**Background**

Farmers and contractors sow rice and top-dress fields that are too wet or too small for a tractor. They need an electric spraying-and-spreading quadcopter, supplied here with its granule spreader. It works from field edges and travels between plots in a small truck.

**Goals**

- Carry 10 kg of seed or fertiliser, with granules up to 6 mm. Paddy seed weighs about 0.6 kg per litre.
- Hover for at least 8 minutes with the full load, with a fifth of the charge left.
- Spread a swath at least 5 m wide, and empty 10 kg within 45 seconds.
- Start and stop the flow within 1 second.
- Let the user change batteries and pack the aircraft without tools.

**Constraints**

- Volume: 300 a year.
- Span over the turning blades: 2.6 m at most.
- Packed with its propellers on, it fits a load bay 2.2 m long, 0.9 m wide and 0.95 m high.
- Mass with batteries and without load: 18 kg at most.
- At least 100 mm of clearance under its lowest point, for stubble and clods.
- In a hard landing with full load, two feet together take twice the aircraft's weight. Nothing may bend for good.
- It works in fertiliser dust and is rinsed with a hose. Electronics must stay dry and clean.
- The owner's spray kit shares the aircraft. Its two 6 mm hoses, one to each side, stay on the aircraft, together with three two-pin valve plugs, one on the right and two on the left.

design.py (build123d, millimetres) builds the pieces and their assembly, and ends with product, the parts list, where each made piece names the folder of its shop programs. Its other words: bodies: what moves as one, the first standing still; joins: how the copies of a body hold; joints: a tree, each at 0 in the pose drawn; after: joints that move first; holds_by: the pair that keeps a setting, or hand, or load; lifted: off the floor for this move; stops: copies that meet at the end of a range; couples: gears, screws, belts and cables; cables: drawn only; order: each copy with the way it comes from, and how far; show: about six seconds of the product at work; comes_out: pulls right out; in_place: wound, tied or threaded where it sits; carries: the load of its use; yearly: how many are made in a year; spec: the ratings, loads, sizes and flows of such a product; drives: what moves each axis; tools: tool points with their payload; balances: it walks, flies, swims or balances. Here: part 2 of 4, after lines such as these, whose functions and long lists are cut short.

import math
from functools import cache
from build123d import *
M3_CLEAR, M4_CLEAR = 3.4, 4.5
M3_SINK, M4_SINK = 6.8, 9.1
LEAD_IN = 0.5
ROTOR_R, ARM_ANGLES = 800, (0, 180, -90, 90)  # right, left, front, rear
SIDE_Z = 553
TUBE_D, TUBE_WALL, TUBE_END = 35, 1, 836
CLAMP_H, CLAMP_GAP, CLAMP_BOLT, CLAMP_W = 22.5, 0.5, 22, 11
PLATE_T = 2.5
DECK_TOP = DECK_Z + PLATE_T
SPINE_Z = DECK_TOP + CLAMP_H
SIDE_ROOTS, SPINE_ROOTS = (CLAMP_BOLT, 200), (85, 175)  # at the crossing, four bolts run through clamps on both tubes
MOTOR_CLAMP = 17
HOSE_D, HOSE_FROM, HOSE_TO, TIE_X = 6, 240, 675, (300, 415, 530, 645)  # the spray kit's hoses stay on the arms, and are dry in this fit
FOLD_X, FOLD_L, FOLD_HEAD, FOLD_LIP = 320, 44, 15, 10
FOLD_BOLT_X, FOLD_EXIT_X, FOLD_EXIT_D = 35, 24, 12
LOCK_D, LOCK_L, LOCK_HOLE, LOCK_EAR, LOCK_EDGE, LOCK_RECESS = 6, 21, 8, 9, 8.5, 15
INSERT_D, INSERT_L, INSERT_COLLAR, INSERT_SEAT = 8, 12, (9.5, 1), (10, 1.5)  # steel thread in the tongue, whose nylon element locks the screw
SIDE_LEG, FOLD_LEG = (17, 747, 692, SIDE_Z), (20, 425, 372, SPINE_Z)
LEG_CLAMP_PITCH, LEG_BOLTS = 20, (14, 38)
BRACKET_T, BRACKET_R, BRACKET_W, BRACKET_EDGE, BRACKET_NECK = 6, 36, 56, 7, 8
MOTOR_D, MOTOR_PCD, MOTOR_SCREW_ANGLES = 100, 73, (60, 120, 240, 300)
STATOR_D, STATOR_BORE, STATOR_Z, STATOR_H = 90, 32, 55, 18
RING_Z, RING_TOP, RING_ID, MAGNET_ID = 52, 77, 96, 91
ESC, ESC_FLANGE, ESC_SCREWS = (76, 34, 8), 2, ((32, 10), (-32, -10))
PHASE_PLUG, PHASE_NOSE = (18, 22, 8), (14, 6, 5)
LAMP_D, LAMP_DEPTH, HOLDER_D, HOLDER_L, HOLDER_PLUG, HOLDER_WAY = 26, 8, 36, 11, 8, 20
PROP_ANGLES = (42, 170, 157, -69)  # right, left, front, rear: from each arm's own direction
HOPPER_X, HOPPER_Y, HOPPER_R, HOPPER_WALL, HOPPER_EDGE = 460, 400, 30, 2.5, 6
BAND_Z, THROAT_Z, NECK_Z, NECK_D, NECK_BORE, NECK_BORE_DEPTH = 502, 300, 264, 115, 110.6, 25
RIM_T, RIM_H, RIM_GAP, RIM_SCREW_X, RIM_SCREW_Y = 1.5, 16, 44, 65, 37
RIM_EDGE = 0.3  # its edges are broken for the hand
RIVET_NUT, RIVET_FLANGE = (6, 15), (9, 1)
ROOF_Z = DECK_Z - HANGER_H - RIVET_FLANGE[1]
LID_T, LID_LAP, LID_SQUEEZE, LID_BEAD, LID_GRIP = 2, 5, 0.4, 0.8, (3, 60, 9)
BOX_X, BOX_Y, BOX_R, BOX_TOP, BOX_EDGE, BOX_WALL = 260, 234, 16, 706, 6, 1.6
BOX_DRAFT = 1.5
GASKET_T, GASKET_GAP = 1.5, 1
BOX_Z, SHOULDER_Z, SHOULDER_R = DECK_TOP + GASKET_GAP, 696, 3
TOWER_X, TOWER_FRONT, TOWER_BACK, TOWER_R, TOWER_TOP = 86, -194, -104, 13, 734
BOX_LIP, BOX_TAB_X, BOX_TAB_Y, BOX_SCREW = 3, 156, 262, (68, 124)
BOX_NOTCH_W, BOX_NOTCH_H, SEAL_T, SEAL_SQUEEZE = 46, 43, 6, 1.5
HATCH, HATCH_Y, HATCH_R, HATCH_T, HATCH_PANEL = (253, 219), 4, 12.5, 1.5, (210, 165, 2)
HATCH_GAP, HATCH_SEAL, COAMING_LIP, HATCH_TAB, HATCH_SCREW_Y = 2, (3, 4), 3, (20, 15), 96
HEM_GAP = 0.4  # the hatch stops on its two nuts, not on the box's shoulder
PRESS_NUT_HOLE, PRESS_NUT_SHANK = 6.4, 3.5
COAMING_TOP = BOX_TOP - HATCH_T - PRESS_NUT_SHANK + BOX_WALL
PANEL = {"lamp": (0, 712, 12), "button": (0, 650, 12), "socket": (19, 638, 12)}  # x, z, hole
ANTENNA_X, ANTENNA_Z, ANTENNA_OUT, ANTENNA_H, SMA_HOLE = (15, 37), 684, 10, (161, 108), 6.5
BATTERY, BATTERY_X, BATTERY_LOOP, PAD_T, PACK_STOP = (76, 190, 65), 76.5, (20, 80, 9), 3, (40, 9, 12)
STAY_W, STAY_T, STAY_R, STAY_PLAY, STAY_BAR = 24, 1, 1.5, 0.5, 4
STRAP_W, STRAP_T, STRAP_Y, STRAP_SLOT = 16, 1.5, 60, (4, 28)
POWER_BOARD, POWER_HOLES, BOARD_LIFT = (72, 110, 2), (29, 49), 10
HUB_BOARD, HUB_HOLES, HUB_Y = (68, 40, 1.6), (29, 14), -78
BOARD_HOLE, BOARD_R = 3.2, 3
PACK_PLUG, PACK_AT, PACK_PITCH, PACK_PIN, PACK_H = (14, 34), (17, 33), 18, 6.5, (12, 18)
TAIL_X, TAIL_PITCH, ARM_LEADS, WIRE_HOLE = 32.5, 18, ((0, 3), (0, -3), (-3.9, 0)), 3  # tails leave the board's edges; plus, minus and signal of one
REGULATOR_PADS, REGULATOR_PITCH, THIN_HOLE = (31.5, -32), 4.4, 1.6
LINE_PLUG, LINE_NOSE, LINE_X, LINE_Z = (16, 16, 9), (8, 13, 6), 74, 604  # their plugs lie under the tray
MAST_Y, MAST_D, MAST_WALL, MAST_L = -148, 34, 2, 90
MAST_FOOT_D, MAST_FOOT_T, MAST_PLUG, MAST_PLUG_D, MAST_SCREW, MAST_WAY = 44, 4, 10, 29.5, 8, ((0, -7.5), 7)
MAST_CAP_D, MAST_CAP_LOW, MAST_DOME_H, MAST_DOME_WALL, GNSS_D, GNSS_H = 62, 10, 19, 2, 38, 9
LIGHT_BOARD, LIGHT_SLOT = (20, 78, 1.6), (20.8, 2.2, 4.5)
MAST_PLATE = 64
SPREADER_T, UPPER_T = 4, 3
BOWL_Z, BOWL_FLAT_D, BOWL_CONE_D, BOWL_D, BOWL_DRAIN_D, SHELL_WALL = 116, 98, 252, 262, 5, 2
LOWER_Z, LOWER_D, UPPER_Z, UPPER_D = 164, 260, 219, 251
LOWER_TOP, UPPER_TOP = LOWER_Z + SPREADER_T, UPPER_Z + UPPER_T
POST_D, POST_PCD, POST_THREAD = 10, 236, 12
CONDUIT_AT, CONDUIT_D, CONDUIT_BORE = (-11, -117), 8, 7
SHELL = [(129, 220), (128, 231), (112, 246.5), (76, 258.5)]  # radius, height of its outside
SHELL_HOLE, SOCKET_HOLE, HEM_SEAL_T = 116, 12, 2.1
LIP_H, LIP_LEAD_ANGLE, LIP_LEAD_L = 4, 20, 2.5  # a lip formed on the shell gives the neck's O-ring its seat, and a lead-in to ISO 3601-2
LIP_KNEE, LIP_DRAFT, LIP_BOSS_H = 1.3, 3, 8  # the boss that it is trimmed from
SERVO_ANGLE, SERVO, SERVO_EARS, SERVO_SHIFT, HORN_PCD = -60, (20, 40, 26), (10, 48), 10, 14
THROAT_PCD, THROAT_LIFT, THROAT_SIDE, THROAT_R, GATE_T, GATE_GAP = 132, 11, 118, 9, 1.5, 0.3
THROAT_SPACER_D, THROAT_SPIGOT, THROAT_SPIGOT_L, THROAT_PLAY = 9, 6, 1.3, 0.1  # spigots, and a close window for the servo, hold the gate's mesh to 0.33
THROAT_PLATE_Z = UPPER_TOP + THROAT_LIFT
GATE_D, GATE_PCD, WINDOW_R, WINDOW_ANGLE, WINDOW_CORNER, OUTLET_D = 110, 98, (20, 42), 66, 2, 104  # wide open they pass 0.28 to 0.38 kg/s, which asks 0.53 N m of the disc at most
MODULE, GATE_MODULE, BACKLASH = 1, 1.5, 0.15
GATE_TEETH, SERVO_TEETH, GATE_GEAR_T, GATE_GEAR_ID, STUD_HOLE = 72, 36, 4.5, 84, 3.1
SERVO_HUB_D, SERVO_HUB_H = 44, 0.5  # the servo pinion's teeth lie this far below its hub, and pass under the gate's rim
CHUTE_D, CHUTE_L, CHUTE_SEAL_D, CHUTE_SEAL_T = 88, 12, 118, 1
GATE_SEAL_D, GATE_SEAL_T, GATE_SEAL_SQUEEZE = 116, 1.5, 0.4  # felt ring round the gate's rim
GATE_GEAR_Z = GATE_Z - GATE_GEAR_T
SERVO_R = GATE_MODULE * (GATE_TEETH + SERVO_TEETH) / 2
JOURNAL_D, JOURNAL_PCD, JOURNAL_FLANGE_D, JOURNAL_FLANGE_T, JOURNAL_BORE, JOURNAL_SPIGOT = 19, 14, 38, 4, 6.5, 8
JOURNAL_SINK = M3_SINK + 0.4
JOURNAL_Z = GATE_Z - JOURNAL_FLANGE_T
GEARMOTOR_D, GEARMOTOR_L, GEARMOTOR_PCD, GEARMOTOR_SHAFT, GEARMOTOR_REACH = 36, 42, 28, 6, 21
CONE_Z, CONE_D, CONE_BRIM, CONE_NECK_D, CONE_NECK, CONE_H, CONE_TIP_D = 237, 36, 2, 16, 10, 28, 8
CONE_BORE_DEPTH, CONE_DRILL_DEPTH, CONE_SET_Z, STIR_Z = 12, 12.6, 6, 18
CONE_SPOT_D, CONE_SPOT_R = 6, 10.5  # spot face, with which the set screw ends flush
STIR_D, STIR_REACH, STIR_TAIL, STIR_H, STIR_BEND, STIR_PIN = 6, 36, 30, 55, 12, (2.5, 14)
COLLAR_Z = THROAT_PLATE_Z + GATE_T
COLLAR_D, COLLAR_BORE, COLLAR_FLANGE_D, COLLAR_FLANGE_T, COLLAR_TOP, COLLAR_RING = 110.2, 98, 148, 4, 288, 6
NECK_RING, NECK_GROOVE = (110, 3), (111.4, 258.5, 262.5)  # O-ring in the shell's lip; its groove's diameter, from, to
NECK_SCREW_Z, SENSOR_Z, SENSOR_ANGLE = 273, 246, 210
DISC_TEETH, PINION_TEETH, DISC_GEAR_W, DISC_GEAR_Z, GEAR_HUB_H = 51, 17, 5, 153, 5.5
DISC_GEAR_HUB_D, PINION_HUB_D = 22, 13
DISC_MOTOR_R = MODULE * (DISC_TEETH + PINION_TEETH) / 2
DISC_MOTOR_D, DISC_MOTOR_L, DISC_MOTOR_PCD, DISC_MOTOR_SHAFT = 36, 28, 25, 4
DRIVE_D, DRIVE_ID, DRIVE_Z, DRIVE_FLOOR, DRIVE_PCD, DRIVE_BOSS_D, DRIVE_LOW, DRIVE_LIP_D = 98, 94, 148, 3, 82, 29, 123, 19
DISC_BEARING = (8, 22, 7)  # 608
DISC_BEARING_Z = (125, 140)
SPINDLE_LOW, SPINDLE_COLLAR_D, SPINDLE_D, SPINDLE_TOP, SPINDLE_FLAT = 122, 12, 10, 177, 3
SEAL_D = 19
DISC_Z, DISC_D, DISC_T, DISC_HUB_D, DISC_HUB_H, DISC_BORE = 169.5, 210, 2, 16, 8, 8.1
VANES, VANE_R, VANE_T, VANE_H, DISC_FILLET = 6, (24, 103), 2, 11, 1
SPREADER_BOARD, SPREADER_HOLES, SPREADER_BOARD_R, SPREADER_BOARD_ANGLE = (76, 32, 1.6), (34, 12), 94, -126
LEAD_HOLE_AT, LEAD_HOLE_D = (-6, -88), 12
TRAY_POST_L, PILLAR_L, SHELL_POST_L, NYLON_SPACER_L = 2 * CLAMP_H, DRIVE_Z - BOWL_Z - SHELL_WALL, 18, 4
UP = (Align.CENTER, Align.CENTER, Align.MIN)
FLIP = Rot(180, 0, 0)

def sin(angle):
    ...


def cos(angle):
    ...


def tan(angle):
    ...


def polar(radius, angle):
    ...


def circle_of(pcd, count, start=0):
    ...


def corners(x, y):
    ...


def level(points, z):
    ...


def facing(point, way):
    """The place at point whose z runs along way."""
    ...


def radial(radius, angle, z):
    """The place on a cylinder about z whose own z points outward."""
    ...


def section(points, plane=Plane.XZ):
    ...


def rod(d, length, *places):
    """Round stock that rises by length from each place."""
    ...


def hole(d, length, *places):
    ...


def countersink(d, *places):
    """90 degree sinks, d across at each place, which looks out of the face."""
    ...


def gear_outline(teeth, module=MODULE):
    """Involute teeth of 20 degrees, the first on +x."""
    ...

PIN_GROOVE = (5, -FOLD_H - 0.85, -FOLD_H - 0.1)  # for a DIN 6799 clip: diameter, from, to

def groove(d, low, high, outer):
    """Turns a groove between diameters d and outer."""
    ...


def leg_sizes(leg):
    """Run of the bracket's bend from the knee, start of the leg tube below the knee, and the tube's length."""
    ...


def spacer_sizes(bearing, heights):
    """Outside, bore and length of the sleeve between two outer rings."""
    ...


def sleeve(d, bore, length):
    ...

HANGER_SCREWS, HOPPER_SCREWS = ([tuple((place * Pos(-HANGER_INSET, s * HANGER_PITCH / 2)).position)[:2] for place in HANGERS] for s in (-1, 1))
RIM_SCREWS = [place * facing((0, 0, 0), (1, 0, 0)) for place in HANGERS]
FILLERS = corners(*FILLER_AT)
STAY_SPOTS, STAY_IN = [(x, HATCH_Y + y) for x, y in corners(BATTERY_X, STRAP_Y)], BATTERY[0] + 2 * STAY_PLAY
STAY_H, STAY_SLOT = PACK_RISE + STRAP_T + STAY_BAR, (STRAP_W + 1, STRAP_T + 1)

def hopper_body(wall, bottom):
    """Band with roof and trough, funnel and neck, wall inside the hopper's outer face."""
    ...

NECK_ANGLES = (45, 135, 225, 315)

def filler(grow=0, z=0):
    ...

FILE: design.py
def make_hopper():
    """Closed tank of 26 litres, which eight screws from above let down; its neck is bored for the collar."""
    with BuildPart() as part:
        add(hopper_body(0, NECK_Z))
        add(hopper_body(HOPPER_WALL, NECK_Z - 1), mode=Mode.SUBTRACT)
        for point in FILLERS:
            extrude(Pos(*point) * filler(z=ROOF_Z), -HOPPER_WALL, mode=Mode.SUBTRACT)
        hole(RIVET_NUT[0], HOPPER_WALL, *level(HOPPER_SCREWS, ROOF_Z - HOPPER_WALL))
        hole(NECK_BORE, NECK_BORE_DEPTH, (0, 0, NECK_Z))
        hole(M4_CLEAR, 2 * HOPPER_WALL, *[radial(NECK_D / 2 - HOPPER_WALL - 1, angle, NECK_SCREW_Z) for angle in NECK_ANGLES])
    return part.part


def rim_outline(z=0):
    with BuildSketch(Plane.XY.offset(z)) as sketch:
        RectangleRounded(HOPPER_X + 2 * RIM_T, HOPPER_Y + 2 * RIM_T, HOPPER_R + RIM_T)
        RectangleRounded(HOPPER_X, HOPPER_Y, HOPPER_R, mode=Mode.SUBTRACT)
        split(bisect_by=Plane.XZ.offset(RIM_GAP / 2))
    return sketch.sketch


def make_rim():
    """Front half of the dark band round deck and hopper."""
    with BuildPart() as part:
        extrude(rim_outline(DECK_TOP - RIM_H), RIM_H, dir=(0, 0, 1))
        chamfer(part.edges().filter_by(Plane.XY), RIM_EDGE)
        hole(M4_CLEAR, RIM_T, *RIM_SCREWS)
    return part.part


LID_SKIRT = [(LID_SQUEEZE, 0), (LID_SQUEEZE, -HOPPER_WALL), (LID_SQUEEZE + LID_BEAD, -HOPPER_WALL - 1), (-0.5, -HOPPER_WALL - 4)]  # out from the filler's edge, z


def make_filler_lid():
    """Rubber lid that is pressed in by hand, till its bead lies under the roof, and peeled out by its rib."""
    with BuildPart() as part:
        extrude(filler(LID_LAP), LID_T)
        loft([filler(grow, z) for grow, z in LID_SKIRT], ruled=True)
        extrude(filler(LID_SQUEEZE - LID_T), LID_SKIRT[-1][1], mode=Mode.SUBTRACT)
        with BuildSketch(Plane.XY.offset(LID_T)):
            SlotOverall(LID_GRIP[1], LID_GRIP[0], rotation=90)
        extrude(amount=LID_GRIP[2], taper=1)
    return part.part


def drafted_block(size, r, middle, low, top, edge, wall):
    """A block of the box or hatch, of that size at height low, wall inside its outer face."""
    with BuildPart() as block:
        with BuildSketch(Plane.XY.offset(low)):
            with Locations((0, middle)):
                RectangleRounded(size[0] - 2 * wall, size[1] - 2 * wall, r - wall)
        extrude(amount=top - wall - low, taper=BOX_DRAFT)
        fillet(block.faces().sort_by(Axis.Z)[-1].edges(), edge - wall)
    return block.part


TOWER, TOWER_Y = (TOWER_X, TOWER_BACK - TOWER_FRONT), (TOWER_BACK + TOWER_FRONT) / 2
COAMING, COAMING_R = [size - 2 * (HATCH_T + HATCH_GAP) for size in HATCH], HATCH_R - HATCH_T - HATCH_GAP


def box_body(wall, below=0):
    """Battery box, coaming and tower, wall inside their outer face; z = 0 is the underside of the flange."""
    with BuildPart() as part:
        for size, r, middle, base, low, top, edge in (((BOX_X, BOX_Y), BOX_R, 0, BOX_Z, BOX_Z - below, SHOULDER_Z, SHOULDER_R), (TOWER, TOWER_R, TOWER_Y, BOX_Z, BOX_Z - below, TOWER_TOP, BOX_EDGE),
                                                      (COAMING, COAMING_R, HATCH_Y, SHOULDER_Z, SHOULDER_Z - BOX_EDGE, COAMING_TOP, SHOULDER_R)):
            grow = (base - low) * tan(BOX_DRAFT)
            add(drafted_block([side + 2 * grow for side in size], r + grow, middle, low - BOX_Z, top - BOX_Z, edge, wall))
    return part.part


def box_flange():
    with BuildSketch() as sketch:
        RectangleRounded(BOX_X + 2 * BOX_LIP, BOX_Y + 2 * BOX_LIP, BOX_R + BOX_LIP)
        with Locations((0, TOWER_Y)):
            RectangleRounded(TOWER[0] + 2 * BOX_LIP, TOWER[1] + 2 * BOX_LIP, TOWER_R + BOX_LIP)
        Rectangle(BOX_TAB_X, BOX_TAB_Y)
        fillet([v for v in sketch.vertices() if abs(abs(v.X) - BOX_TAB_X / 2) < 0.01 or abs(abs(v.Y) - BOX_TAB_Y / 2) < 0.01], 4.5)
    return sketch.sketch


def make_box_gasket():
    """Closed-cell foam; the box's nuts stand through it and stop the flange."""
    inward = BOX_WALL + 2
    with BuildPart() as part:
        extrude(box_flange(), GASKET_T)
        with BuildSketch():
            RectangleRounded(BOX_X - 2 * inward, BOX_Y - 2 * inward, BOX_R - inward)
            with Locations((0, TOWER_Y + TOWER_R)):
                RectangleRounded(TOWER[0] - 2 * inward, TOWER[1] + 2 * (TOWER_R - inward), TOWER_R - inward)
        extrude(amount=GASKET_T, mode=Mode.SUBTRACT)
        hole(PRESS_NUT_HOLE + 0.2, GASKET_T, *corners(*BOX_SCREW))
    return part.part


def make_spine_seal():
    """Closed-cell foam that fills the box's notch round the spine."""
    with BuildPart() as part:
        with BuildSketch():
            with Locations((0, BOX_Z - SPINE_Z)):
                Rectangle(BOX_NOTCH_W + 2 * SEAL_SQUEEZE, BOX_NOTCH_H + SEAL_SQUEEZE, align=(Align.CENTER, Align.MIN))
            Circle(TUBE_D / 2 - SEAL_SQUEEZE, mode=Mode.SUBTRACT)
        extrude(amount=SEAL_T)
    return part.part


def on_box_wall(x, y, z):
    """On the outside of the leaning front or rear wall that stands at y, looking out."""
    s = math.copysign(1, y)
    return Plane((x, y - s * (z - BOX_Z) * tan(BOX_DRAFT), z - BOX_Z), x_dir=(-s, 0, 0), z_dir=(0, s * cos(BOX_DRAFT), sin(BOX_DRAFT))).location


def panel_place(name):
    return on_box_wall(PANEL[name][0], TOWER_FRONT, PANEL[name][1])


ANTENNA_HOLES = [on_box_wall(x, BOX_Y / 2, ANTENNA_Z) for x in ANTENNA_X]
MAST_SCREWS = [(x, MAST_Y + y) for x, y in corners(MAST_SCREW, MAST_SCREW)]
MAST_WAY_AT = (MAST_WAY[0][0], MAST_Y + MAST_WAY[0][1])
HATCH_SCREWS = [(0, HATCH_Y + s * HATCH_SCREW_Y) for s in (1, -1)]
OPENING = [size - 2 * COAMING_LIP - 0.4 for size in COAMING]


def hatch_opening():
    """Two tabs are left for the nuts of the thumb screws."""
    with BuildSketch() as sketch:
        with Locations((0, HATCH_Y)):
            Rectangle(*OPENING)
        with Locations(*[(0, HATCH_Y + s * (OPENING[1] - HATCH_TAB[1]) / 2) for s in (1, -1)]):
            Rectangle(*HATCH_TAB, mode=Mode.SUBTRACT)
        fillet(sketch.vertices(), COAMING_R - COAMING_LIP)
    return sketch.sketch


def make_box():
    with BuildPart() as part:
        add(box_body(0))
        extrude(box_flange(), BOX_WALL)
        add(box_body(BOX_WALL, 1), mode=Mode.SUBTRACT)
        Box(BOX_NOTCH_W, 3 * BOX_Y, BOX_NOTCH_H, align=UP, mode=Mode.SUBTRACT)
        hole(M4_CLEAR, BOX_WALL, *corners(*BOX_SCREW))
        extrude(Pos(0, 0, COAMING_TOP - BOX_Z) * hatch_opening(), BOX_WALL, dir=(0, 0, -1), mode=Mode.SUBTRACT)
        hole(PRESS_NUT_HOLE, BOX_WALL, *level(HATCH_SCREWS, COAMING_TOP - BOX_Z - BOX_WALL))
        hole(SMA_HOLE, 2 * BOX_WALL, *[place * Pos(0, 0, -BOX_WALL - 1) for place in ANTENNA_HOLES])
        hole(M3_CLEAR, BOX_WALL, *level(MAST_SCREWS, TOWER_TOP - BOX_Z - BOX_WALL))
        hole(MAST_WAY[1], BOX_WALL, (*MAST_WAY_AT, TOWER_TOP - BOX_Z - BOX_WALL))
        for name in PANEL:
            hole(PANEL[name][2], 2 * BOX_WALL, panel_place(name) * Pos(0, 0, -BOX_WALL - 1))
    return part.part


HATCH_Z = SHOULDER_Z + HEM_GAP
HATCH_H = BOX_TOP - HATCH_Z


def hatch_body(wall, below=0):
    """Skirt and raised panel, wall inside their outer face; z = 0 is the hem."""
    grow = below * tan(BOX_DRAFT)
    with BuildPart() as part:
        add(drafted_block([side + 2 * grow for side in HATCH], HATCH_R + grow, HATCH_Y, -below, HATCH_H, SHOULDER_R + 1, wall))
        with BuildSketch(Plane.XY.offset(HATCH_H - wall)):
            with Locations((0, HATCH_Y)):
                RectangleRounded(HATCH_PANEL[0] - wall / 2, HATCH_PANEL[1] - wall / 2, HATCH_R - wall / 4)
        extrude(amount=HATCH_PANEL[2], taper=75)
    return part.part


def make_hatch():
    with BuildPart() as part:
        add(hatch_body(0))
        add(hatch_body(HATCH_T, 1), mode=Mode.SUBTRACT)
        hole(M4_CLEAR, HATCH_T, *level(HATCH_SCREWS, HATCH_H - HATCH_T))
    return part.part


def make_mast_plate():
    """Under the tower's top: it spreads a knock on the mast to the tower's walls."""
    with BuildPart() as part:
        with BuildSketch():
            RectangleRounded(MAST_PLATE, MAST_PLATE, 4)
        extrude(amount=PLATE_T)
        hole(M3_CLEAR, PLATE_T, *corners(MAST_SCREW, MAST_SCREW))
        hole(MAST_WAY[1], PLATE_T, MAST_WAY[0])
    return part.part


def make_mast_foot():
    top = MAST_FOOT_T + MAST_PLUG
    with BuildPart() as part:
        revolve(section([(0, 0), (MAST_FOOT_D / 2, 0), (MAST_FOOT_D / 2, MAST_FOOT_T / 2), (MAST_D / 2 + 1, MAST_FOOT_T), (MAST_PLUG_D / 2, MAST_FOOT_T), (MAST_PLUG_D / 2, top - LEAD_IN),
                         (MAST_PLUG_D / 2 - LEAD_IN, top), (0, top)]), Axis.Z)
        with Locations((0, 0, top - LIGHT_SLOT[2])):
            Box(*LIGHT_SLOT, align=UP, mode=Mode.SUBTRACT)
        hole(MAST_WAY[1], top, MAST_WAY[0])
        hole(2.3, top, *corners(MAST_SCREW, MAST_SCREW))  # pilots for 2.9 tapping screws
    return part.part


def make_mast_tube():
    return sleeve(MAST_D, MAST_D - 2 * MAST_WALL, MAST_L)


DOME_STEP = MAST_CAP_D / 2 - 4


def make_mast_head():
    """Dish on the mast's top that carries the satellite receiver and compass."""
    with BuildPart() as part:
        revolve(section([(0, -MAST_PLUG), (MAST_PLUG_D / 2 - LEAD_IN, -MAST_PLUG), (MAST_PLUG_D / 2, LEAD_IN - MAST_PLUG), (MAST_PLUG_D / 2, 0), (MAST_D / 2 + 1, 0),
                         (MAST_CAP_D / 2, MAST_CAP_LOW - 1.5), (MAST_CAP_D / 2, MAST_CAP_LOW), (DOME_STEP - 0.3, MAST_CAP_LOW), (DOME_STEP - 0.3, MAST_CAP_LOW + 2), (DOME_STEP - 3, MAST_CAP_LOW + 2),
                         (GNSS_D / 2 + 0.5, MAST_CAP_LOW / 2), (0, MAST_CAP_LOW / 2)]), Axis.Z)
        with Locations((0, 0, -MAST_PLUG)):
            Box(*LIGHT_SLOT, align=UP, mode=Mode.SUBTRACT)
        hole(MAST_WAY[1], MAST_PLUG + MAST_CAP_LOW, (*MAST_WAY[0], -MAST_PLUG))
    return part.part


def make_mast_dome():
    r, wall = MAST_CAP_D / 2, MAST_DOME_WALL
    with BuildPart() as part:
        with BuildSketch(Plane.XZ):
            with BuildLine():
                Polyline((DOME_STEP, 2.5), (DOME_STEP, 0), (r, 0), (r, 1.5))
                TangentArc((0, MAST_DOME_H), (r, 1.5), tangent=(1, 0))
                Line((0, MAST_DOME_H), (0, MAST_DOME_H - wall))
                TangentArc((0, MAST_DOME_H - wall), (DOME_STEP, 2.5), tangent=(1, 0))
            make_face()
        revolve(axis=Axis.Z)
    return part.part


def board(size, holes=None):
    with BuildPart() as part:
        with BuildSketch():
            RectangleRounded(size[0], size[1], BOARD_R if holes else 1)
        extrude(amount=size[2])
        if holes:
            hole(BOARD_HOLE, size[2], *corners(*holes))
    return part.part


PACK_SOCKETS = [(s * PACK_AT[0], PACK_AT[1]) for s in (1, -1)]
TAILS = [(1, 0), (-1, 0), (-1, -TAIL_PITCH), (1, TAIL_PITCH), (1, -TAIL_PITCH)]  # side and y: right, left, front and rear arm, spreader
TAIL_PADS = [[(side * (TAIL_X + dx), y + side * dy) for dx, dy in ARM_LEADS] for side, y in TAILS]
REGULATOR_WIRES = [[(side * (REGULATOR_PADS[0] + dx), REGULATOR_PADS[1] + dy) for dx, dy in corners(REGULATOR_PITCH / 2, REGULATOR_PITCH / 2)] for side in (1, -1)]


def make_power_board():
    with BuildPart() as part:
        add(board(POWER_BOARD, POWER_HOLES))
        hole(PACK_PIN, POWER_BOARD[2], *[(x, y + s * PACK_PITCH / 2) for x, y in PACK_SOCKETS for s in (1, -1)])
        hole(WIRE_HOLE, POWER_BOARD[2], *[pad for pads in TAIL_PADS[:4] for pad in pads[:2]])
        hole(THIN_HOLE, POWER_BOARD[2], *TAIL_PADS[4][:2], *REGULATOR_WIRES[0], *REGULATOR_WIRES[1])
    return part.part


def make_hub_board():
    return board(HUB_BOARD, HUB_HOLES)


def make_spreader_board():
    return board(SPREADER_BOARD, SPREADER_HOLES)


def make_light_board():
    return board(LIGHT_BOARD)


def make_battery_pad():
    with BuildPart() as part:
        with BuildSketch():
            RectangleRounded(BATTERY[0] - 6, BATTERY[1] - 20, 5)
        extrude(amount=PAD_T)
    return part.part


def make_pack_stop():
    """Firm foam at each end of a pack."""
    with BuildPart() as part:
        with BuildSketch():
            RectangleRounded(*PACK_STOP[:2], 2)
        extrude(amount=PACK_STOP[2])
    return part.part


# ---------------------------------------------------------------- spreader
POSTS, DRIVE_SCREWS = circle_of(POST_PCD, 6, -90), circle_of(DRIVE_PCD, 4, 45)
THROAT_SCREWS = circle_of(THROAT_PCD, 4, SERVO_ANGLE + 45)
SERVO_PLACE = Rot(0, 0, SERVO_ANGLE) * Pos(SERVO_R, 0, 0)
SERVO_SCREWS = [tuple((SERVO_PLACE * Pos(x, SERVO_SHIFT + y)).position)[:2] for x, y in corners(SERVO_EARS[0] / 2, SERVO_EARS[1] / 2)]
SPREADER_BOARD_PLACE = Rot(0, 0, SPREADER_BOARD_ANGLE + 90) * Pos(0, -SPREADER_BOARD_R, 0)
SPREADER_BOARD_SCREWS = [tuple((SPREADER_BOARD_PLACE * Pos(x, y)).position)[:2] for x, y in corners(*SPREADER_HOLES)]
SOCKET_SLOPE = math.degrees(math.atan2(SHELL[1][0] - SHELL[2][0], SHELL[2][1] - SHELL[1][1]))
SOCKET_PLACE = facing((0, -(SHELL[1][0] + SHELL[2][0]) / 2, (SHELL[1][1] + SHELL[2][1]) / 2), (0, -cos(SOCKET_SLOPE), sin(SOCKET_SLOPE)))


SHELL_TOP = SHELL[-1][1]
LIP_FOOT_R = SHELL_HOLE / 2 + LIP_LEAD_L * tan(LIP_LEAD_ANGLE) + SHELL_WALL * tan((90 - LIP_LEAD_ANGLE) / 2)
LIP_KNEE_R = LIP_FOOT_R - LIP_KNEE * tan(LIP_LEAD_ANGLE)
LIP_BOSS = [(LIP_FOOT_R, SHELL_TOP), (LIP_KNEE_R, SHELL_TOP + LIP_KNEE), (LIP_KNEE_R - (LIP_BOSS_H - LIP_KNEE) * tan(LIP_DRAFT), SHELL_TOP + LIP_BOSS_H)]


def shell_body(wall, below=0):
    """The dome with a low boss, wall inside its outer face; trimmed and bored, the boss leaves the lip."""
    (r0, z0), (r1, z1) = SHELL[:2]
    foot_r = r0 + (r0 - r1) / (z1 - z0) * 10
    with BuildPart() as part:
        with BuildSketch(Plane.XZ) as sketch:
            side = [(foot_r, z0 - 10), *SHELL[1:], *LIP_BOSS]
            Polygon(*side, *[(-r, z) for r, z in side[::-1]], align=None)
            fillet([v for v in sketch.vertices() if v.Y > z0 and abs(v.X) > THROAT_PCD / 2], 6)
            fillet(sketch.vertices().group_by(Axis.Y)[-1], 2 * SHELL_WALL)
            if wall:
                offset(amount=-wall)
            with Locations((0, z0 - below)):
                Rectangle(2 * r0, 2 * r0, align=(Align.MIN, Align.MIN), mode=Mode.INTERSECT)
        revolve(axis=Axis.Z)
    return part.part


def make_spreader_shell():
    with BuildPart() as part:
        add(shell_body(0))
        add(shell_body(SHELL_WALL, 1), mode=Mode.SUBTRACT)
        split(bisect_by=Plane.XY.offset(SHELL_TOP + LIP_H), keep=Keep.BOTTOM)
        hole(SHELL_HOLE, SHELL_WALL + LIP_H, (0, 0, SHELL_TOP - SHELL_WALL))
        hole(M4_CLEAR, SHELL_WALL, *level(THROAT_SCREWS, SHELL_TOP - SHELL_WALL))
        hole(SOCKET_HOLE, 3 * SHELL_WALL, SOCKET_PLACE * Pos(0, 0, -2 * SHELL_WALL))
    return part.part


def bowl_body(wall):
    """The bowl with its brim, wall inside its outer face."""
    slope = math.degrees(math.atan2(LOWER_Z - SHELL_WALL - BOWL_Z, (BOWL_CONE_D - BOWL_FLAT_D) / 2))
    shift = wall * tan(slope / 2)
    brim = [(BOWL_D / 2, LOWER_Z - SHELL_WALL), (BOWL_D / 2, LOWER_Z)] if not wall else []
    with BuildPart() as part:
        revolve(section([(0, BOWL_Z + wall), (BOWL_FLAT_D / 2 - shift, BOWL_Z + wall), (BOWL_CONE_D / 2 - shift, LOWER_Z - SHELL_WALL + wall), *brim, (0, LOWER_Z)]), Axis.Z)
    return part.part


def make_spreader_bowl():
    with BuildPart() as part:
        add(bowl_body(0))
        add(bowl_body(SHELL_WALL), mode=Mode.SUBTRACT)
        hole(M4_CLEAR, SHELL_WALL, *level(DRIVE_SCREWS, BOWL_Z))
        hole(BOWL_DRAIN_D, SHELL_WALL, (0, 0, BOWL_Z))
    return part.part


def servo_window():
    with BuildSketch() as sketch:
        with Locations(SERVO_PLACE * Pos(0, SERVO_SHIFT)):
            RectangleRounded(SERVO[0] + 0.2, SERVO[1] + 0.2, 1.5)
    return sketch.sketch


def make_upper_plate():
    """Floor of the sealed room for the board and the gate's gears."""
    with BuildPart() as part:
        rod(UPPER_D, UPPER_T, (0, 0, 0))
        hole(OUTLET_D, UPPER_T, (0, 0, 0))
        extrude(servo_window(), UPPER_T, mode=Mode.SUBTRACT)
        hole(M4_CLEAR, UPPER_T, *POSTS)
        hole(THROAT_SPIGOT, UPPER_T, *THROAT_SCREWS)
        hole(M3_CLEAR, UPPER_T, *SERVO_SCREWS, *SPREADER_BOARD_SCREWS)
        hole(CONDUIT_BORE, UPPER_T, CONDUIT_AT)
        hole(LEAD_HOLE_D, UPPER_T, LEAD_HOLE_AT)
    return part.part


def make_chute_seal():
    """Under the upper plate; its lip wipes the chute."""
    return sleeve(CHUTE_SEAL_D, CHUTE_D - 0.6, CHUTE_SEAL_T)


THROAT_SPIGOT_R = (THROAT_SPIGOT - THROAT_PLAY) / 2

THROAT_SPACER_PROFILE = [(2.1, -THROAT_SPIGOT_L), (THROAT_SPIGOT_R, -THROAT_SPIGOT_L), (THROAT_SPIGOT_R, 0), (THROAT_SPACER_D / 2, 0), (THROAT_SPACER_D / 2, THROAT_LIFT), (THROAT_SPIGOT_R, THROAT_LIFT),
                         (THROAT_SPIGOT_R, THROAT_LIFT + THROAT_SPIGOT_L), (2.1, THROAT_LIFT + THROAT_SPIGOT_L)]


def make_throat_spacer():
    with BuildPart() as part:
        revolve(section(THROAT_SPACER_PROFILE), Axis.Z)
    return part.part


def make_lower_plate():
    with BuildPart() as part:
        rod(LOWER_D, SPREADER_T, (0, 0, 0))
        hole(SEAL_D, SPREADER_T, (0, 0, 0))
        hole(M4_CLEAR, SPREADER_T, *POSTS, *DRIVE_SCREWS)
        countersink(M4_SINK, *level(DRIVE_SCREWS, SPREADER_T), *[Pos(x, y) * FLIP for x, y in POSTS])
        hole(CONDUIT_BORE, SPREADER_T, CONDUIT_AT)
    return part.part


POST_L = UPPER_Z - LOWER_TOP


def make_post():
    """Tapped M4 at both ends."""
    with BuildPart() as part:
        rod(POST_D, POST_L, (0, 0, 0))
        chamfer(part.edges().filter_by(GeomType.CIRCLE), LEAD_IN)
        hole(4, POST_THREAD, (0, 0, 0), (0, 0, POST_L - POST_THREAD))
        hole(3.3, POST_THREAD + 3, (0, 0, 0), (0, 0, POST_L - POST_THREAD - 3))
    return part.part


CONDUIT_SPIGOT = CONDUIT_BORE - 0.2
CONDUIT_WAY = 5
CONDUIT_PROFILE = [(CONDUIT_WAY / 2, -3), (CONDUIT_SPIGOT / 2, -3), (CONDUIT_SPIGOT / 2, 0), (CONDUIT_D / 2, 0), (CONDUIT_D / 2, POST_L - 0.1), (CONDUIT_SPIGOT / 2, POST_L - 0.1),
                   (CONDUIT_SPIGOT / 2, POST_L + UPPER_T), (CONDUIT_WAY / 2, POST_L + UPPER_T)]


def make_conduit():
    """Takes the disc motor's lead across the open band, beside the front post."""
    with BuildPart() as part:
        revolve(section(CONDUIT_PROFILE), Axis.Z)
    return part.part


COLLAR_PROFILE = [(COLLAR_BORE / 2, COLLAR_Z), (COLLAR_FLANGE_D / 2, COLLAR_Z), (COLLAR_FLANGE_D / 2, COLLAR_Z + COLLAR_FLANGE_T), (NECK_D / 2, COLLAR_Z + COLLAR_FLANGE_T), (NECK_D / 2, NECK_Z),
                  (COLLAR_D / 2, NECK_Z), (COLLAR_D / 2, COLLAR_TOP - 1), (COLLAR_D / 2 - 1, COLLAR_TOP), (COLLAR_D / 2 - 2, COLLAR_TOP), (COLLAR_BORE / 2, COLLAR_TOP - COLLAR_RING)]


def make_neck_collar():
    """Spigot for the hopper's neck, with four stainless inserts and an M8 x 1 port for the empty sensor."""
    with BuildPart() as part:
        revolve(section(COLLAR_PROFILE), Axis.Z)
        groove(*NECK_GROOVE, NECK_D)
        hole(M4_CLEAR, COLLAR_FLANGE_T, *level(THROAT_SCREWS, COLLAR_Z))
        hole(5, 20, *[radial(COLLAR_BORE / 2 - 2, angle, NECK_SCREW_Z) for angle in NECK_ANGLES])
        hole(8, 20, radial(COLLAR_BORE / 2 - 2, SENSOR_ANGLE, SENSOR_Z))
    return part.part


def windows():
    """Two sector openings, a quarter turn from the servo."""
    with BuildSketch() as sketch:
        for middle in (SERVO_ANGLE + 90, SERVO_ANGLE + 270):
            with BuildLine():
                inner, outer = (CenterArc((0, 0), r, middle - WINDOW_ANGLE / 2, WINDOW_ANGLE) for r in WINDOW_R)
                Line(inner @ 0, outer @ 0)
                Line(inner @ 1, outer @ 1)
            make_face()
        fillet(sketch.vertices(), WINDOW_CORNER)
    return sketch.sketch


JOURNAL_SCREWS, GEARMOTOR_SCREWS, GATE_STUDS = circle_of(JOURNAL_PCD, 2), circle_of(GEARMOTOR_PCD, 4, 45), circle_of(GATE_PCD, 4, SERVO_ANGLE + 20)


def make_throat_plate():
    with BuildPart() as part:
        with BuildSketch():
            RectangleRounded(THROAT_SIDE, THROAT_SIDE, THROAT_R, rotation=SERVO_ANGLE)
        extrude(amount=GATE_T)
        extrude(windows(), GATE_T, mode=Mode.SUBTRACT)
        hole(JOURNAL_SPIGOT, GATE_T, (0, 0, 0))
        hole(THROAT_SPIGOT, GATE_T, *THROAT_SCREWS)
        hole(M3_CLEAR, GATE_T, *JOURNAL_SCREWS)
    return part.part


def make_gate():
    """Drawn open; a quarter turn shuts both windows. Four flush studs carry its gear, and a chamfer leads its rim into the seal."""
    with BuildPart() as part:
        rod(GATE_D, GATE_T, (0, 0, 0))
        chamfer(part.faces().sort_by(Axis.Z)[-1].edges(), LEAD_IN)
        extrude(windows(), GATE_T, mode=Mode.SUBTRACT)
        hole(JOURNAL_D, GATE_T, (0, 0, 0))
        hole(3, GATE_T, *GATE_STUDS)
    return part.part


def make_gate_seal():
    """Stuck under the throat plate and filled with silicone grease; it wipes the gate's rim, and shuts the running gap off from the board's room."""
    return sleeve(GATE_SEAL_D, GATE_D - 2 * GATE_SEAL_SQUEEZE, GATE_SEAL_T)


GATE_GEAR_HOLES = circle_of(GATE_PCD, 4, 20)


def make_gate_gear():
    """Its skirt is the chute that takes the granules through the upper plate."""
    with BuildPart() as part:
        extrude(gear_outline(GATE_TEETH, GATE_MODULE), GATE_GEAR_T, dir=(0, 0, 1))
        rod(CHUTE_D, CHUTE_L, (0, 0, -CHUTE_L))
        chamfer(part.faces().sort_by(Axis.Z)[0].edges(), 2 * LEAD_IN)
        hole(GATE_GEAR_ID, GATE_GEAR_T + CHUTE_L, (0, 0, -CHUTE_L))
        hole(STUD_HOLE, GATE_GEAR_T, *GATE_GEAR_HOLES)
    return part.part


HORN_SCREWS, HORN_PILOT = circle_of(HORN_PCD, 4), 6


def make_servo_pinion():
    with BuildPart() as part:
        extrude(gear_outline(SERVO_TEETH, GATE_MODULE), GATE_GEAR_T - SERVO_HUB_H, dir=(0, 0, 1))
        rod(SERVO_HUB_D, GATE_GEAR_T, (0, 0, 0))
        hole(HORN_PILOT, GATE_GEAR_T, (0, 0, 0))
        hole(M3_CLEAR, GATE_GEAR_T, *HORN_SCREWS)
    return part.part


JOURNAL_H = THROAT_PLATE_Z - JOURNAL_Z
JOURNAL_R, JOURNAL_SPIGOT_R, JOURNAL_TOP = JOURNAL_D / 2 - 0.05, JOURNAL_SPIGOT / 2 - 0.025, JOURNAL_H + THROAT_SPIGOT_L
JOURNAL_PROFILE = [(JOURNAL_BORE / 2, 0), (JOURNAL_FLANGE_D / 2, 0), (JOURNAL_FLANGE_D / 2, JOURNAL_FLANGE_T), (JOURNAL_R, JOURNAL_FLANGE_T), (JOURNAL_R, JOURNAL_H), (JOURNAL_SPIGOT_R, JOURNAL_H),
                   (JOURNAL_SPIGOT_R, JOURNAL_TOP), (JOURNAL_BORE / 2, JOURNAL_TOP)]


def make_gate_journal():
    """Hard anodised bush under the throat plate: the gate turns on it, and the stirrer's motor hangs from it."""
    with BuildPart() as part:
        revolve(section(JOURNAL_PROFILE), Axis.Z)
        hole(3, JOURNAL_H, *JOURNAL_SCREWS)
        hole(M3_CLEAR, JOURNAL_FLANGE_T, *GEARMOTOR_SCREWS)
        countersink(JOURNAL_SINK, *level(GEARMOTOR_SCREWS, JOURNAL_FLANGE_T))
    return part.part


CONE_PROFILE = [(GEARMOTOR_SHAFT / 2, 0), (CONE_D / 2, 0), (CONE_D / 2, CONE_BRIM), (CONE_NECK_D / 2, CONE_NECK + CONE_BRIM), (CONE_NECK_D / 2, CONE_H - 4), (CONE_TIP_D / 2, CONE_H), (0, CONE_H),
                (0, CONE_BORE_DEPTH), (GEARMOTOR_SHAFT / 2, CONE_BORE_DEPTH)]


def make_stirrer_cone():
    """Sheds granules off the drive; an M4 set screw holds it on the shaft's flat, and a cross pin holds the rod."""
    with BuildPart() as part:
        revolve(section(CONE_PROFILE), Axis.Z)
        hole(STIR_D, CONE_D, radial(-CONE_D / 2, 0, STIR_Z))
        hole(STIR_PIN[0], CONE_D, radial(-CONE_D / 2, 90, STIR_Z))
        hole(CONE_SPOT_D, CONE_D, radial(CONE_SPOT_R, 90, CONE_SET_Z))
        hole(4, CONE_D, radial(0, 90, CONE_SET_Z))
        hole(GEARMOTOR_SHAFT - 0.2, CONE_DRILL_DEPTH, (0, 0, 0))
    return part.part


def make_stirrer_rod():
    with BuildPart() as part:
        with BuildLine(Plane.XZ) as path:
            FilletPolyline((-STIR_TAIL, 0), (STIR_REACH, 0), (STIR_REACH, STIR_H), radius=STIR_BEND)
        with BuildSketch(Plane.YZ.offset(-STIR_TAIL)):
            Circle(STIR_D / 2)
        sweep(path=path.line)
        hole(STIR_PIN[0] + 0.1, 2 * STIR_D, radial(-STIR_D, 90, 0))
    return part.part


DISC_SEAT_R, DISC_SEAT_TOP, DRIVE_TOP = DISC_BEARING[1] / 2, DISC_BEARING_Z[1] + DISC_BEARING[2], DRIVE_Z + DRIVE_FLOOR
DRIVE_GROOVE = (23, DISC_SEAT_TOP, DISC_SEAT_TOP + 1.1)  # for a DIN 472 circlip 22 x 1
DRIVE_PROFILE = [(DRIVE_LIP_D / 2, DRIVE_LOW), (DRIVE_BOSS_D / 2, DRIVE_LOW), (DRIVE_BOSS_D / 2, DRIVE_Z), (DRIVE_D / 2, DRIVE_Z), (DRIVE_D / 2, LOWER_Z), (DRIVE_ID / 2, LOWER_Z), (DRIVE_ID / 2, DRIVE_TOP),
                 (DISC_SEAT_R + LEAD_IN, DRIVE_TOP), (DISC_SEAT_R, DRIVE_TOP - LEAD_IN), (DISC_SEAT_R, DISC_BEARING_Z[0]), (DRIVE_LIP_D / 2, DISC_BEARING_Z[0])]
DISC_MOTOR_SCREWS = [(DISC_MOTOR_R, s * DISC_MOTOR_PCD / 2) for s in (1, -1)]
GEAR_SET_Z, DISC_MOTOR_PILOT, KEY_WAY = DISC_GEAR_W + GEAR_HUB_H / 2, 8, 3.5


def make_drive_housing():
    """Gear cup and bearing boss of the disc drive."""
    with BuildPart() as part:
        revolve(section(DRIVE_PROFILE), Axis.Z)
        groove(*DRIVE_GROOVE, DISC_SEAT_R)
        hole(M4_CLEAR, DRIVE_FLOOR, *level(DRIVE_SCREWS, DRIVE_Z))
        hole(M3_CLEAR, DRIVE_FLOOR, *level(DISC_MOTOR_SCREWS, DRIVE_Z))
        hole(DISC_MOTOR_PILOT, DRIVE_FLOOR, (DISC_MOTOR_R, 0, DRIVE_Z))
        hole(KEY_WAY, 6, radial(DRIVE_ID / 2 - 1, 0, DISC_GEAR_Z + GEAR_SET_Z))  # way for the key to the pinion's set screw
    return part.part


def make_disc_spacer():
    return sleeve(*spacer_sizes(DISC_BEARING, DISC_BEARING_Z))


SPINDLE_R, SPINDLE_SEAT_R = DISC_BEARING[0] / 2, SPINDLE_D / 2 - 0.015
SPINDLE_GROOVE = (7.6, DISC_BEARING_Z[0] - 0.9, DISC_BEARING_Z[0])  # for a DIN 471 circlip 8 x 0.8
SPINDLE_PROFILE = [(0, SPINDLE_LOW), (SPINDLE_R - LEAD_IN, SPINDLE_LOW), (SPINDLE_R, SPINDLE_LOW + LEAD_IN), (SPINDLE_R, DISC_SEAT_TOP), (SPINDLE_COLLAR_D / 2, DISC_SEAT_TOP), (SPINDLE_COLLAR_D / 2, DISC_GEAR_Z),
                   (SPINDLE_SEAT_R, DISC_GEAR_Z), (SPINDLE_SEAT_R, DISC_Z - 0.3), (SPINDLE_SEAT_R - 0.3, DISC_Z), (SPINDLE_R, DISC_Z), (SPINDLE_R, SPINDLE_TOP - 0.3), (SPINDLE_R - 0.3, SPINDLE_TOP), (0, SPINDLE_TOP)]
SPINDLE_THREAD = 9
SPINDLE_FLATS = [(SPINDLE_FLAT, DISC_Z, SPINDLE_TOP - DISC_Z), (SPINDLE_D / 2 - 0.5, DISC_GEAR_Z + GEAR_SET_Z - 2.5, 5)]  # from the axis, start, length


def make_disc_shaft():
    """Flats for the disc and the gear's set screw; tapped M4 at the top."""
    with BuildPart() as part:
        revolve(section(SPINDLE_PROFILE), Axis.Z)
        groove(*SPINDLE_GROOVE, SPINDLE_D)
        for x, z, length in SPINDLE_FLATS:
            with Locations((x + 2, 0, z)):
                Box(4, SPINDLE_D, length, align=UP, mode=Mode.SUBTRACT)
        hole(4, SPINDLE_THREAD, (0, 0, SPINDLE_TOP - SPINDLE_THREAD))
        hole(3.3, SPINDLE_THREAD + 3, (0, 0, SPINDLE_TOP - SPINDLE_THREAD - 3))
    return part.part


def hub_gear(teeth, hub, bore):
    """Spur gear with a hub for an M3 set screw."""
    with BuildPart() as part:
        extrude(gear_outline(teeth), DISC_GEAR_W, dir=(0, 0, 1))
        rod(hub, GEAR_HUB_H, (0, 0, DISC_GEAR_W))
        hole(bore, DISC_GEAR_W + GEAR_HUB_H, (0, 0, 0))
        hole(3, hub, radial(0, 0, GEAR_SET_Z))
    return part.part


def make_disc_gear():
    return hub_gear(DISC_TEETH, DISC_GEAR_HUB_D, SPINDLE_D)


def make_motor_pinion():
    return hub_gear(PINION_TEETH, PINION_HUB_D, DISC_MOTOR_SHAFT)


def disc_bore():
    with BuildSketch() as sketch:
        Circle(DISC_BORE / 2)
        with Locations((SPINDLE_FLAT + 0.05 + DISC_BORE / 2, 0)):
            Rectangle(DISC_BORE, DISC_BORE, mode=Mode.SUBTRACT)
    return sketch.sketch


def make_disc():
    """Six radial vanes, and a hub with a flat in its bore; their roots are rounded with half the wall."""
    with BuildPart() as part:
        rod(DISC_D, DISC_T, (0, 0, 0))
        Cone(DISC_HUB_D / 2, DISC_HUB_D / 2 - 0.2, DISC_HUB_H, align=UP)
        with BuildSketch(Plane.XY.offset(DISC_T)):
            with PolarLocations(sum(VANE_R) / 2, VANES):
                SlotOverall(VANE_R[1] - VANE_R[0], VANE_T)
        extrude(amount=VANE_H, taper=1)
        floor = part.faces().filter_by(Plane.XY).sort_by(Axis.Z)[1]
        fillet([edge for root in floor.inner_wires() for edge in root.edges()], DISC_FILLET)
        extrude(disc_bore(), DISC_HUB_H, mode=Mode.SUBTRACT)
    return part.part


# ---------------------------------------------------------------- bought parts
HEADS = {"cap": {3: (5.5, 3), 4: (7, 4)}, "button": {3: (5.7, 1.65), 4: (7.6, 2.2), 5: (9.5, 2.75)}, "flat": {3: (6.72, 1.86), 4: (8.96, 2.48)}, "pan": {2.9: (5.5, 2.4)}}
NUTS = {3: (5.5, 2.4, 4), 4: (7, 3.2, 5)}  # across flats, hexagon's height, height with the insert


def hexagon(af, length, z=0, mode=Mode.ADD):
    with BuildSketch(Plane.XY.offset(z)) as sketch:
        RegularPolygon(af / 2, 6, major_radius=False)
    extrude(sketch.sketch, length, mode=mode)


@cache
def screw(kind, d, length):
    r = d / 2
    across, high = HEADS[kind][d] if kind != "set" else (d, 0)
    rim = across / 2
    head, top = {"cap": ([(r, 0), (rim, 0), (rim, 0.9 * high), (rim - 0.1 * high, high)], high), "flat": ([(r, -high), (rim, 0)], 0), "set": ([(r, 0)], 0)}.get(
        kind, ([(r, 0), (rim, 0), (rim, 0.15 * high), (0.85 * rim, 0.55 * high), (0.5 * rim, high)], high))
    with BuildPart() as part:
        revolve(section([(0, -length), (0.78 * r, -length), (r, 0.12 * d - length), *head, (0, top)]), Axis.Z)
        hexagon({"cap": 0.75, "set": 0.5}.get(kind, 0.62) * d, 0.35 * d, top - 0.35 * d, Mode.SUBTRACT)
    return part.part


@cache
def lock_nut(d):
    af, low, high = NUTS[d]
    with BuildPart() as part:
        hexagon(af, low)
        rod(af - 0.4, high, (0, 0, 0))
        hole(d, high, (0, 0, 0))
    return part.part


@cache
def hex_spacer(d, af, length):
    """Tapped through: also a thin panel nut."""
    with BuildPart() as part:
        hexagon(af, length)
        hole(d, length, (0, 0, 0))
    return part.part


def turned(profile):
    with BuildPart() as part:
        revolve(section(profile), Axis.Z)
    return part.part


def case(size, r=2):
    """A potted or boxed unit, standing on z = 0."""
    with BuildPart() as part:
        Box(*size, align=UP)
        fillet(part.edges().filter_by(Axis.Z), r)
    return part.part


def circlip(groove_d, width, lug, thickness):
    """DIN 471 with its two lugs; with a negative width and lug it lies inside a bore, DIN 472."""
    r = groove_d / 2
    with BuildPart() as part:
        add(sleeve(2 * max(r, r + width), 2 * min(r, r + width), thickness))
        eyes = [polar(r + lug / 2, s * math.degrees(0.7 * abs(lug) / (r + lug / 2))) for s in (1, -1)]
        rod(abs(lug) - 0.1, thickness, *eyes)
        Box(groove_d, 0.5 * abs(lug), thickness, align=(Align.MIN, Align.CENTER, Align.MIN), mode=Mode.SUBTRACT)
        hole(0.45 * abs(lug), thickness, *eyes)
    return part.part


def dowel(d, length):
    return turned([(0, 0), (0.4 * d, 0), (d / 2, d / 10), (d / 2, length - d / 10), (0.4 * d, length), (0, length)])


def grommet(seat, bore, length):
    """Rubber bush, 0.4 over its seat; the flange lies under z = 0."""
    r = seat / 2 + 0.2
    return turned([(bore / 2, -1.2), (r + 1.5, -1.2), (r + 1.5, 0), (r, 0), (r, length - 0.5), (r - 0.5, length), (bore / 2, length)])


def o_ring(bore, cord):
    with BuildPart() as part:
        Torus((bore + cord) / 2, cord / 2)
    return part.part


def make_pin_clip():
    with BuildPart() as part:
        add(sleeve(11, PIN_GROOVE[0], 0.7))
        Box(6, 4.1, 0.7, align=(Align.MIN, Align.CENTER, Align.MIN), mode=Mode.SUBTRACT)
    return part.part


def make_lock_insert():
    with BuildPart() as part:
        rod(INSERT_D, INSERT_L, (0, 0, INSERT_COLLAR[1] - INSERT_L))
        rod(*INSERT_COLLAR, (0, 0, 0))
        hole(LOCK_D, INSERT_L, (0, 0, INSERT_COLLAR[1] - INSERT_L))
    return part.part


def make_stator():
    """Lamination stack of 24 teeth, with its coils."""
    with BuildPart() as part:
        rod(58, STATOR_H, (0, 0, STATOR_Z))
        with BuildSketch(Plane.XY.offset(STATOR_Z)):
            Circle(STATOR_D / 2)
            Circle(STATOR_D / 2 - 2, mode=Mode.SUBTRACT)
        extrude(amount=STATOR_H)
        with BuildSketch(Plane.XY.offset(STATOR_Z - 4)):
            with PolarLocations(36, 24):
                Rectangle(14.5, 7)
        extrude(amount=STATOR_H + 8)
        hole(STATOR_BORE, STATOR_H, (0, 0, STATOR_Z))
    return part.part


def make_magnet_ring():
    """Steel back iron with 28 magnets."""
    with BuildPart() as part:
        rod(MOTOR_D, RING_TOP - RING_Z, (0, 0, RING_Z))
        hole(RING_ID, RING_TOP - RING_Z, (0, 0, RING_Z))
        with BuildSketch(Plane.XY.offset(STATOR_Z)):
            with PolarLocations((MAGNET_ID + RING_ID) / 4, 28):
                Rectangle((RING_ID - MAGNET_ID) / 2, 8)
        extrude(amount=STATOR_H)
    return part.part


PHASE_Z = 4.5


def make_controller():
    """Potted in a metal case, with two screw holes and the socket of the phases in its side."""
    with BuildPart() as part:
        add(case(ESC, 4))
        hole(M3_CLEAR, ESC[2], *ESC_SCREWS)
        hole(6.2, ESC[2], *level(ESC_SCREWS, ESC_FLANGE))
        with Locations((0, (ESC[1] - PHASE_NOSE[1]) / 2, PHASE_Z)):
            Box(*PHASE_NOSE, mode=Mode.SUBTRACT)
    return part.part


def make_phase_plug():
    with BuildPart() as part:
        with Locations((0, PHASE_PLUG[1] / 2, 0)):
            Box(*PHASE_PLUG)
        with Locations((0, -PHASE_NOSE[1] / 2, 0)):
            Box(PHASE_NOSE[0] + 0.04, PHASE_NOSE[1], PHASE_NOSE[2] + 0.04)
    return part.part


def line_half(socket):
    """Half of an in-line pair that meets at x = 0; the socket lies toward -x."""
    with BuildPart() as part:
        with Locations(((-1 if socket else 1) * LINE_PLUG[0] / 2, 0, 0)):
            Box(*LINE_PLUG)
        fillet(part.edges().filter_by(Axis.X), 2)
        with Locations((-LINE_NOSE[0] / 2, 0, 0)):
            Box(LINE_NOSE[0], *[size + (0 if socket else 0.04) for size in LINE_NOSE[1:]], mode=Mode.SUBTRACT if socket else Mode.ADD)
    return part.part


def make_arm_lamp():
    with BuildPart() as part:
        rod(LAMP_D, LAMP_DEPTH, (0, 0, 0))
        with Locations((0, 0, LAMP_DEPTH)):
            Cone(LAMP_D / 2 - 1, LAMP_D / 4, 4, align=UP)
    return part.part


def make_hose_tie():
    with BuildPart() as part:
        for grow, mode in ((1, Mode.ADD), (0, Mode.SUBTRACT)):
            r, small, apart = TUBE_D / 2 + grow, HOSE_D / 2 + grow, (TUBE_D + HOSE_D) / 2
            touch = math.degrees(math.acos((r - small) / apart))
            with BuildSketch():
                with BuildLine():
                    big = CenterArc((0, 0), r, 90 + touch, 360 - 2 * touch)
                    top = CenterArc((0, apart), small, 90 - touch, 2 * touch)
                    Line(big @ 1, top @ 0)
                    Line(top @ 1, big @ 0)
                make_face()
            extrude(amount=4, dir=(0, 0, 1), mode=mode)
    return part.part


def make_strap():
    """Through both slots of a stay, and back on itself."""
    with BuildPart() as part:
        with BuildSketch(Plane.XZ):
            with Locations((0, STAY_H - STAY_BAR / 2)):
                RectangleRounded(STAY_IN + 2 * (STAY_T + STRAP_T), STAY_BAR + 2 * STRAP_T, STRAP_T)
                Rectangle(STAY_IN + 2 * STAY_T, STAY_BAR, mode=Mode.SUBTRACT)
        extrude(amount=STRAP_W / 2, both=True)
    return part.part


def make_battery():
    """The webbing loop on its top rises when it is pulled."""
    width, length, rise = BATTERY_LOOP
    with BuildPart() as part:
        add(case(BATTERY, 5))
        with BuildSketch(Plane.YZ):
            with Locations((0, BATTERY[2])):
                SlotOverall(length, 2 * rise)
                SlotOverall(length - 2 * STRAP_T, 2 * (rise - STRAP_T), mode=Mode.SUBTRACT)
        extrude(amount=width / 2, both=True)
    return part.part


def make_hatch_seal():
    thick, high = HATCH_SEAL
    with BuildPart() as part:
        with BuildSketch():
            with Locations((0, HATCH_Y)):
                RectangleRounded(COAMING[0] + 2 * thick, COAMING[1] + 2 * thick, COAMING_R + thick)
                RectangleRounded(COAMING[0] - 0.2, COAMING[1] - 0.2, COAMING_R - 0.1, mode=Mode.SUBTRACT)
        extrude(amount=high)
    return part.part


def make_battery_socket():
    with BuildPart() as part:
        add(case((*PACK_PLUG, PACK_H[0]), 3))
        with Locations((0, 0, 4)):
            Box(PACK_PLUG[0] - 3, PACK_PLUG[1] - 4, PACK_H[0], align=UP, mode=Mode.SUBTRACT)
    return part.part


def make_battery_plug():
    with BuildPart() as part:
        add(case((*PACK_PLUG, PACK_H[1]), 3))
        Box(PACK_PLUG[0] - 2.96, PACK_PLUG[1] - 3.96, PACK_H[0] - 4, align=(Align.CENTER, Align.CENTER, Align.MAX))
    return part.part


def make_antenna(height):
    """Whip with an elbow, on an SMA bulkhead, 1/4-36, that lies along z; the whip rises along y."""
    with BuildPart() as part:
        revolve(section([(0, -8), (3.175, -8), (3.175, 0), (4.5, 0), (4.5, ANTENNA_OUT), (0, ANTENNA_OUT)]), Axis.Z)
        with Locations(facing((0, 0, ANTENNA_OUT), (0, cos(BOX_DRAFT), sin(BOX_DRAFT)))):
            add(turned([(0, -6), (5, -6), (5, height / 3), (4, height / 3 + 4), (3, height - 2), (1.5, height), (0, height)]))
    return part.part


PANEL_L = 10


def panel_part(face):
    """M12 x 1 barrel behind the panel, and this outline in front of it."""
    return turned([(0, -PANEL_L), (6, -PANEL_L), (6, 0), (8, 0), (8, 2), *face])


SERVO_EAR_T, HORN_T = 2.5, 3.5
SERVO_EAR_Z, SERVO_TOP = UPPER_Z - NYLON_SPACER_L - SERVO_EAR_T, UPPER_Z + 3.5


def make_servo_case():
    with BuildPart() as part:
        with Locations((0, SERVO_SHIFT, SERVO_TOP - SERVO[2])):
            add(case(SERVO))
        with Locations((0, SERVO_SHIFT, SERVO_EAR_Z)):
            Box(SERVO[0] - 1, SERVO_EARS[1] + 7, SERVO_EAR_T, align=UP)
        hole(M3_CLEAR, SERVO_EAR_T, *[(x, SERVO_SHIFT + y, SERVO_EAR_Z) for x, y in corners(SERVO_EARS[0] / 2, SERVO_EARS[1] / 2)])
        hole(6, 8, (0, 0, SERVO_TOP - 8))
    return part.part


def make_servo_output():
    """25-tooth spline with its round horn."""
    with BuildPart() as part:
        rod(HORN_PILOT - 0.1, GATE_GEAR_Z + 3 - SERVO_TOP + 8, (0, 0, SERVO_TOP - 8))
        rod(20, HORN_T, (0, 0, GATE_GEAR_Z - HORN_T))
        hole(3, HORN_T, *level(HORN_SCREWS, GATE_GEAR_Z - HORN_T))
    return part.part


def motor_case(d, length, shaft, screws):
    """It hangs under z = 0, its face tapped M3."""
    with BuildPart() as part:
        rod(d, length, (0, 0, -length))
        chamfer(part.edges().filter_by(GeomType.CIRCLE).sort_by(Axis.Z)[0], 2)
        hole(shaft + 0.1, 15, (0, 0, -15))
        hole(3, 6, *level(screws, -6))
    return part.part


def motor_shaft(d, reach, flat):
    with BuildPart() as part:
        rod(d, reach + 15, (0, 0, -15))
        with Locations((d / 2, 0, reach - flat)):
            Box(1, d, flat, align=UP, mode=Mode.SUBTRACT)
    return part.part


# ---------------------------------------------------------------- places
ARM_NAMES = ("right", "left", "front", "rear")
ARMS = [Pos(0, 0, z) * Rot(0, 0, angle) for z, angle in zip((SIDE_Z, SIDE_Z, SPINE_Z, SPINE_Z), ARM_ANGLES)]
LEGS, ROOTS = (SIDE_LEG, SIDE_LEG, FOLD_LEG, FOLD_LEG), (SIDE_ROOTS, SIDE_ROOTS, SPINE_ROOTS, SPINE_ROOTS)
MOTORS = [arm * Pos(ROTOR_R, 0, 0) for arm in ARMS]
ROTORS = [motor * Rot(0, 0, angle) for motor, angle in zip(MOTORS, PROP_ANGLES)]
FOLDS = [arm * Pos(FOLD_X, 0, 0) for arm in ARMS[2:]]
TIPS = [arm * facing((TUBE_END, 0, 0), (1, 0, 0)) for arm in ARMS]
KNEES = [arm * Pos(leg[1], 0, -CLAMP_H - BRACKET_T / 2) for arm, leg in zip(ARMS, LEGS)]
LEG_TOPS = [knee * Rot(0, -leg[0], 0) * Pos(0, 0, -leg_sizes(leg)[1]) for knee, leg in zip(KNEES, LEGS)]
FEET = [top * Pos(0, 0, -leg_sizes(leg)[2]) for top, leg in zip(LEG_TOPS, LEGS)]
CLAMPS = [arm * Pos(x, 0, 0) * half for arm, leg, roots in zip(ARMS, LEGS, ROOTS) for x in (ROTOR_R - MOTOR_CLAMP, ROTOR_R + MOTOR_CLAMP, leg[2], leg[2] + LEG_CLAMP_PITCH, *roots) for half in (Pos(), FLIP)]
CLAMPS += [arm * Pos(CLAMP_BOLT, 0, 0) * half for arm in ARMS[2:] for half in (Pos(), FLIP)]  # the spine's at the crossing
FOLD_BOLTS = [fold * facing((s * FOLD_BOLT_X, 0, 0), (0, -1, 0)) for fold in FOLDS for s in (-1, 1)]
LEG_BOLT_PLACES = [top * facing((0, 0, -x), (1, 0, 0)) for top in LEG_TOPS for x in LEG_BOLTS]
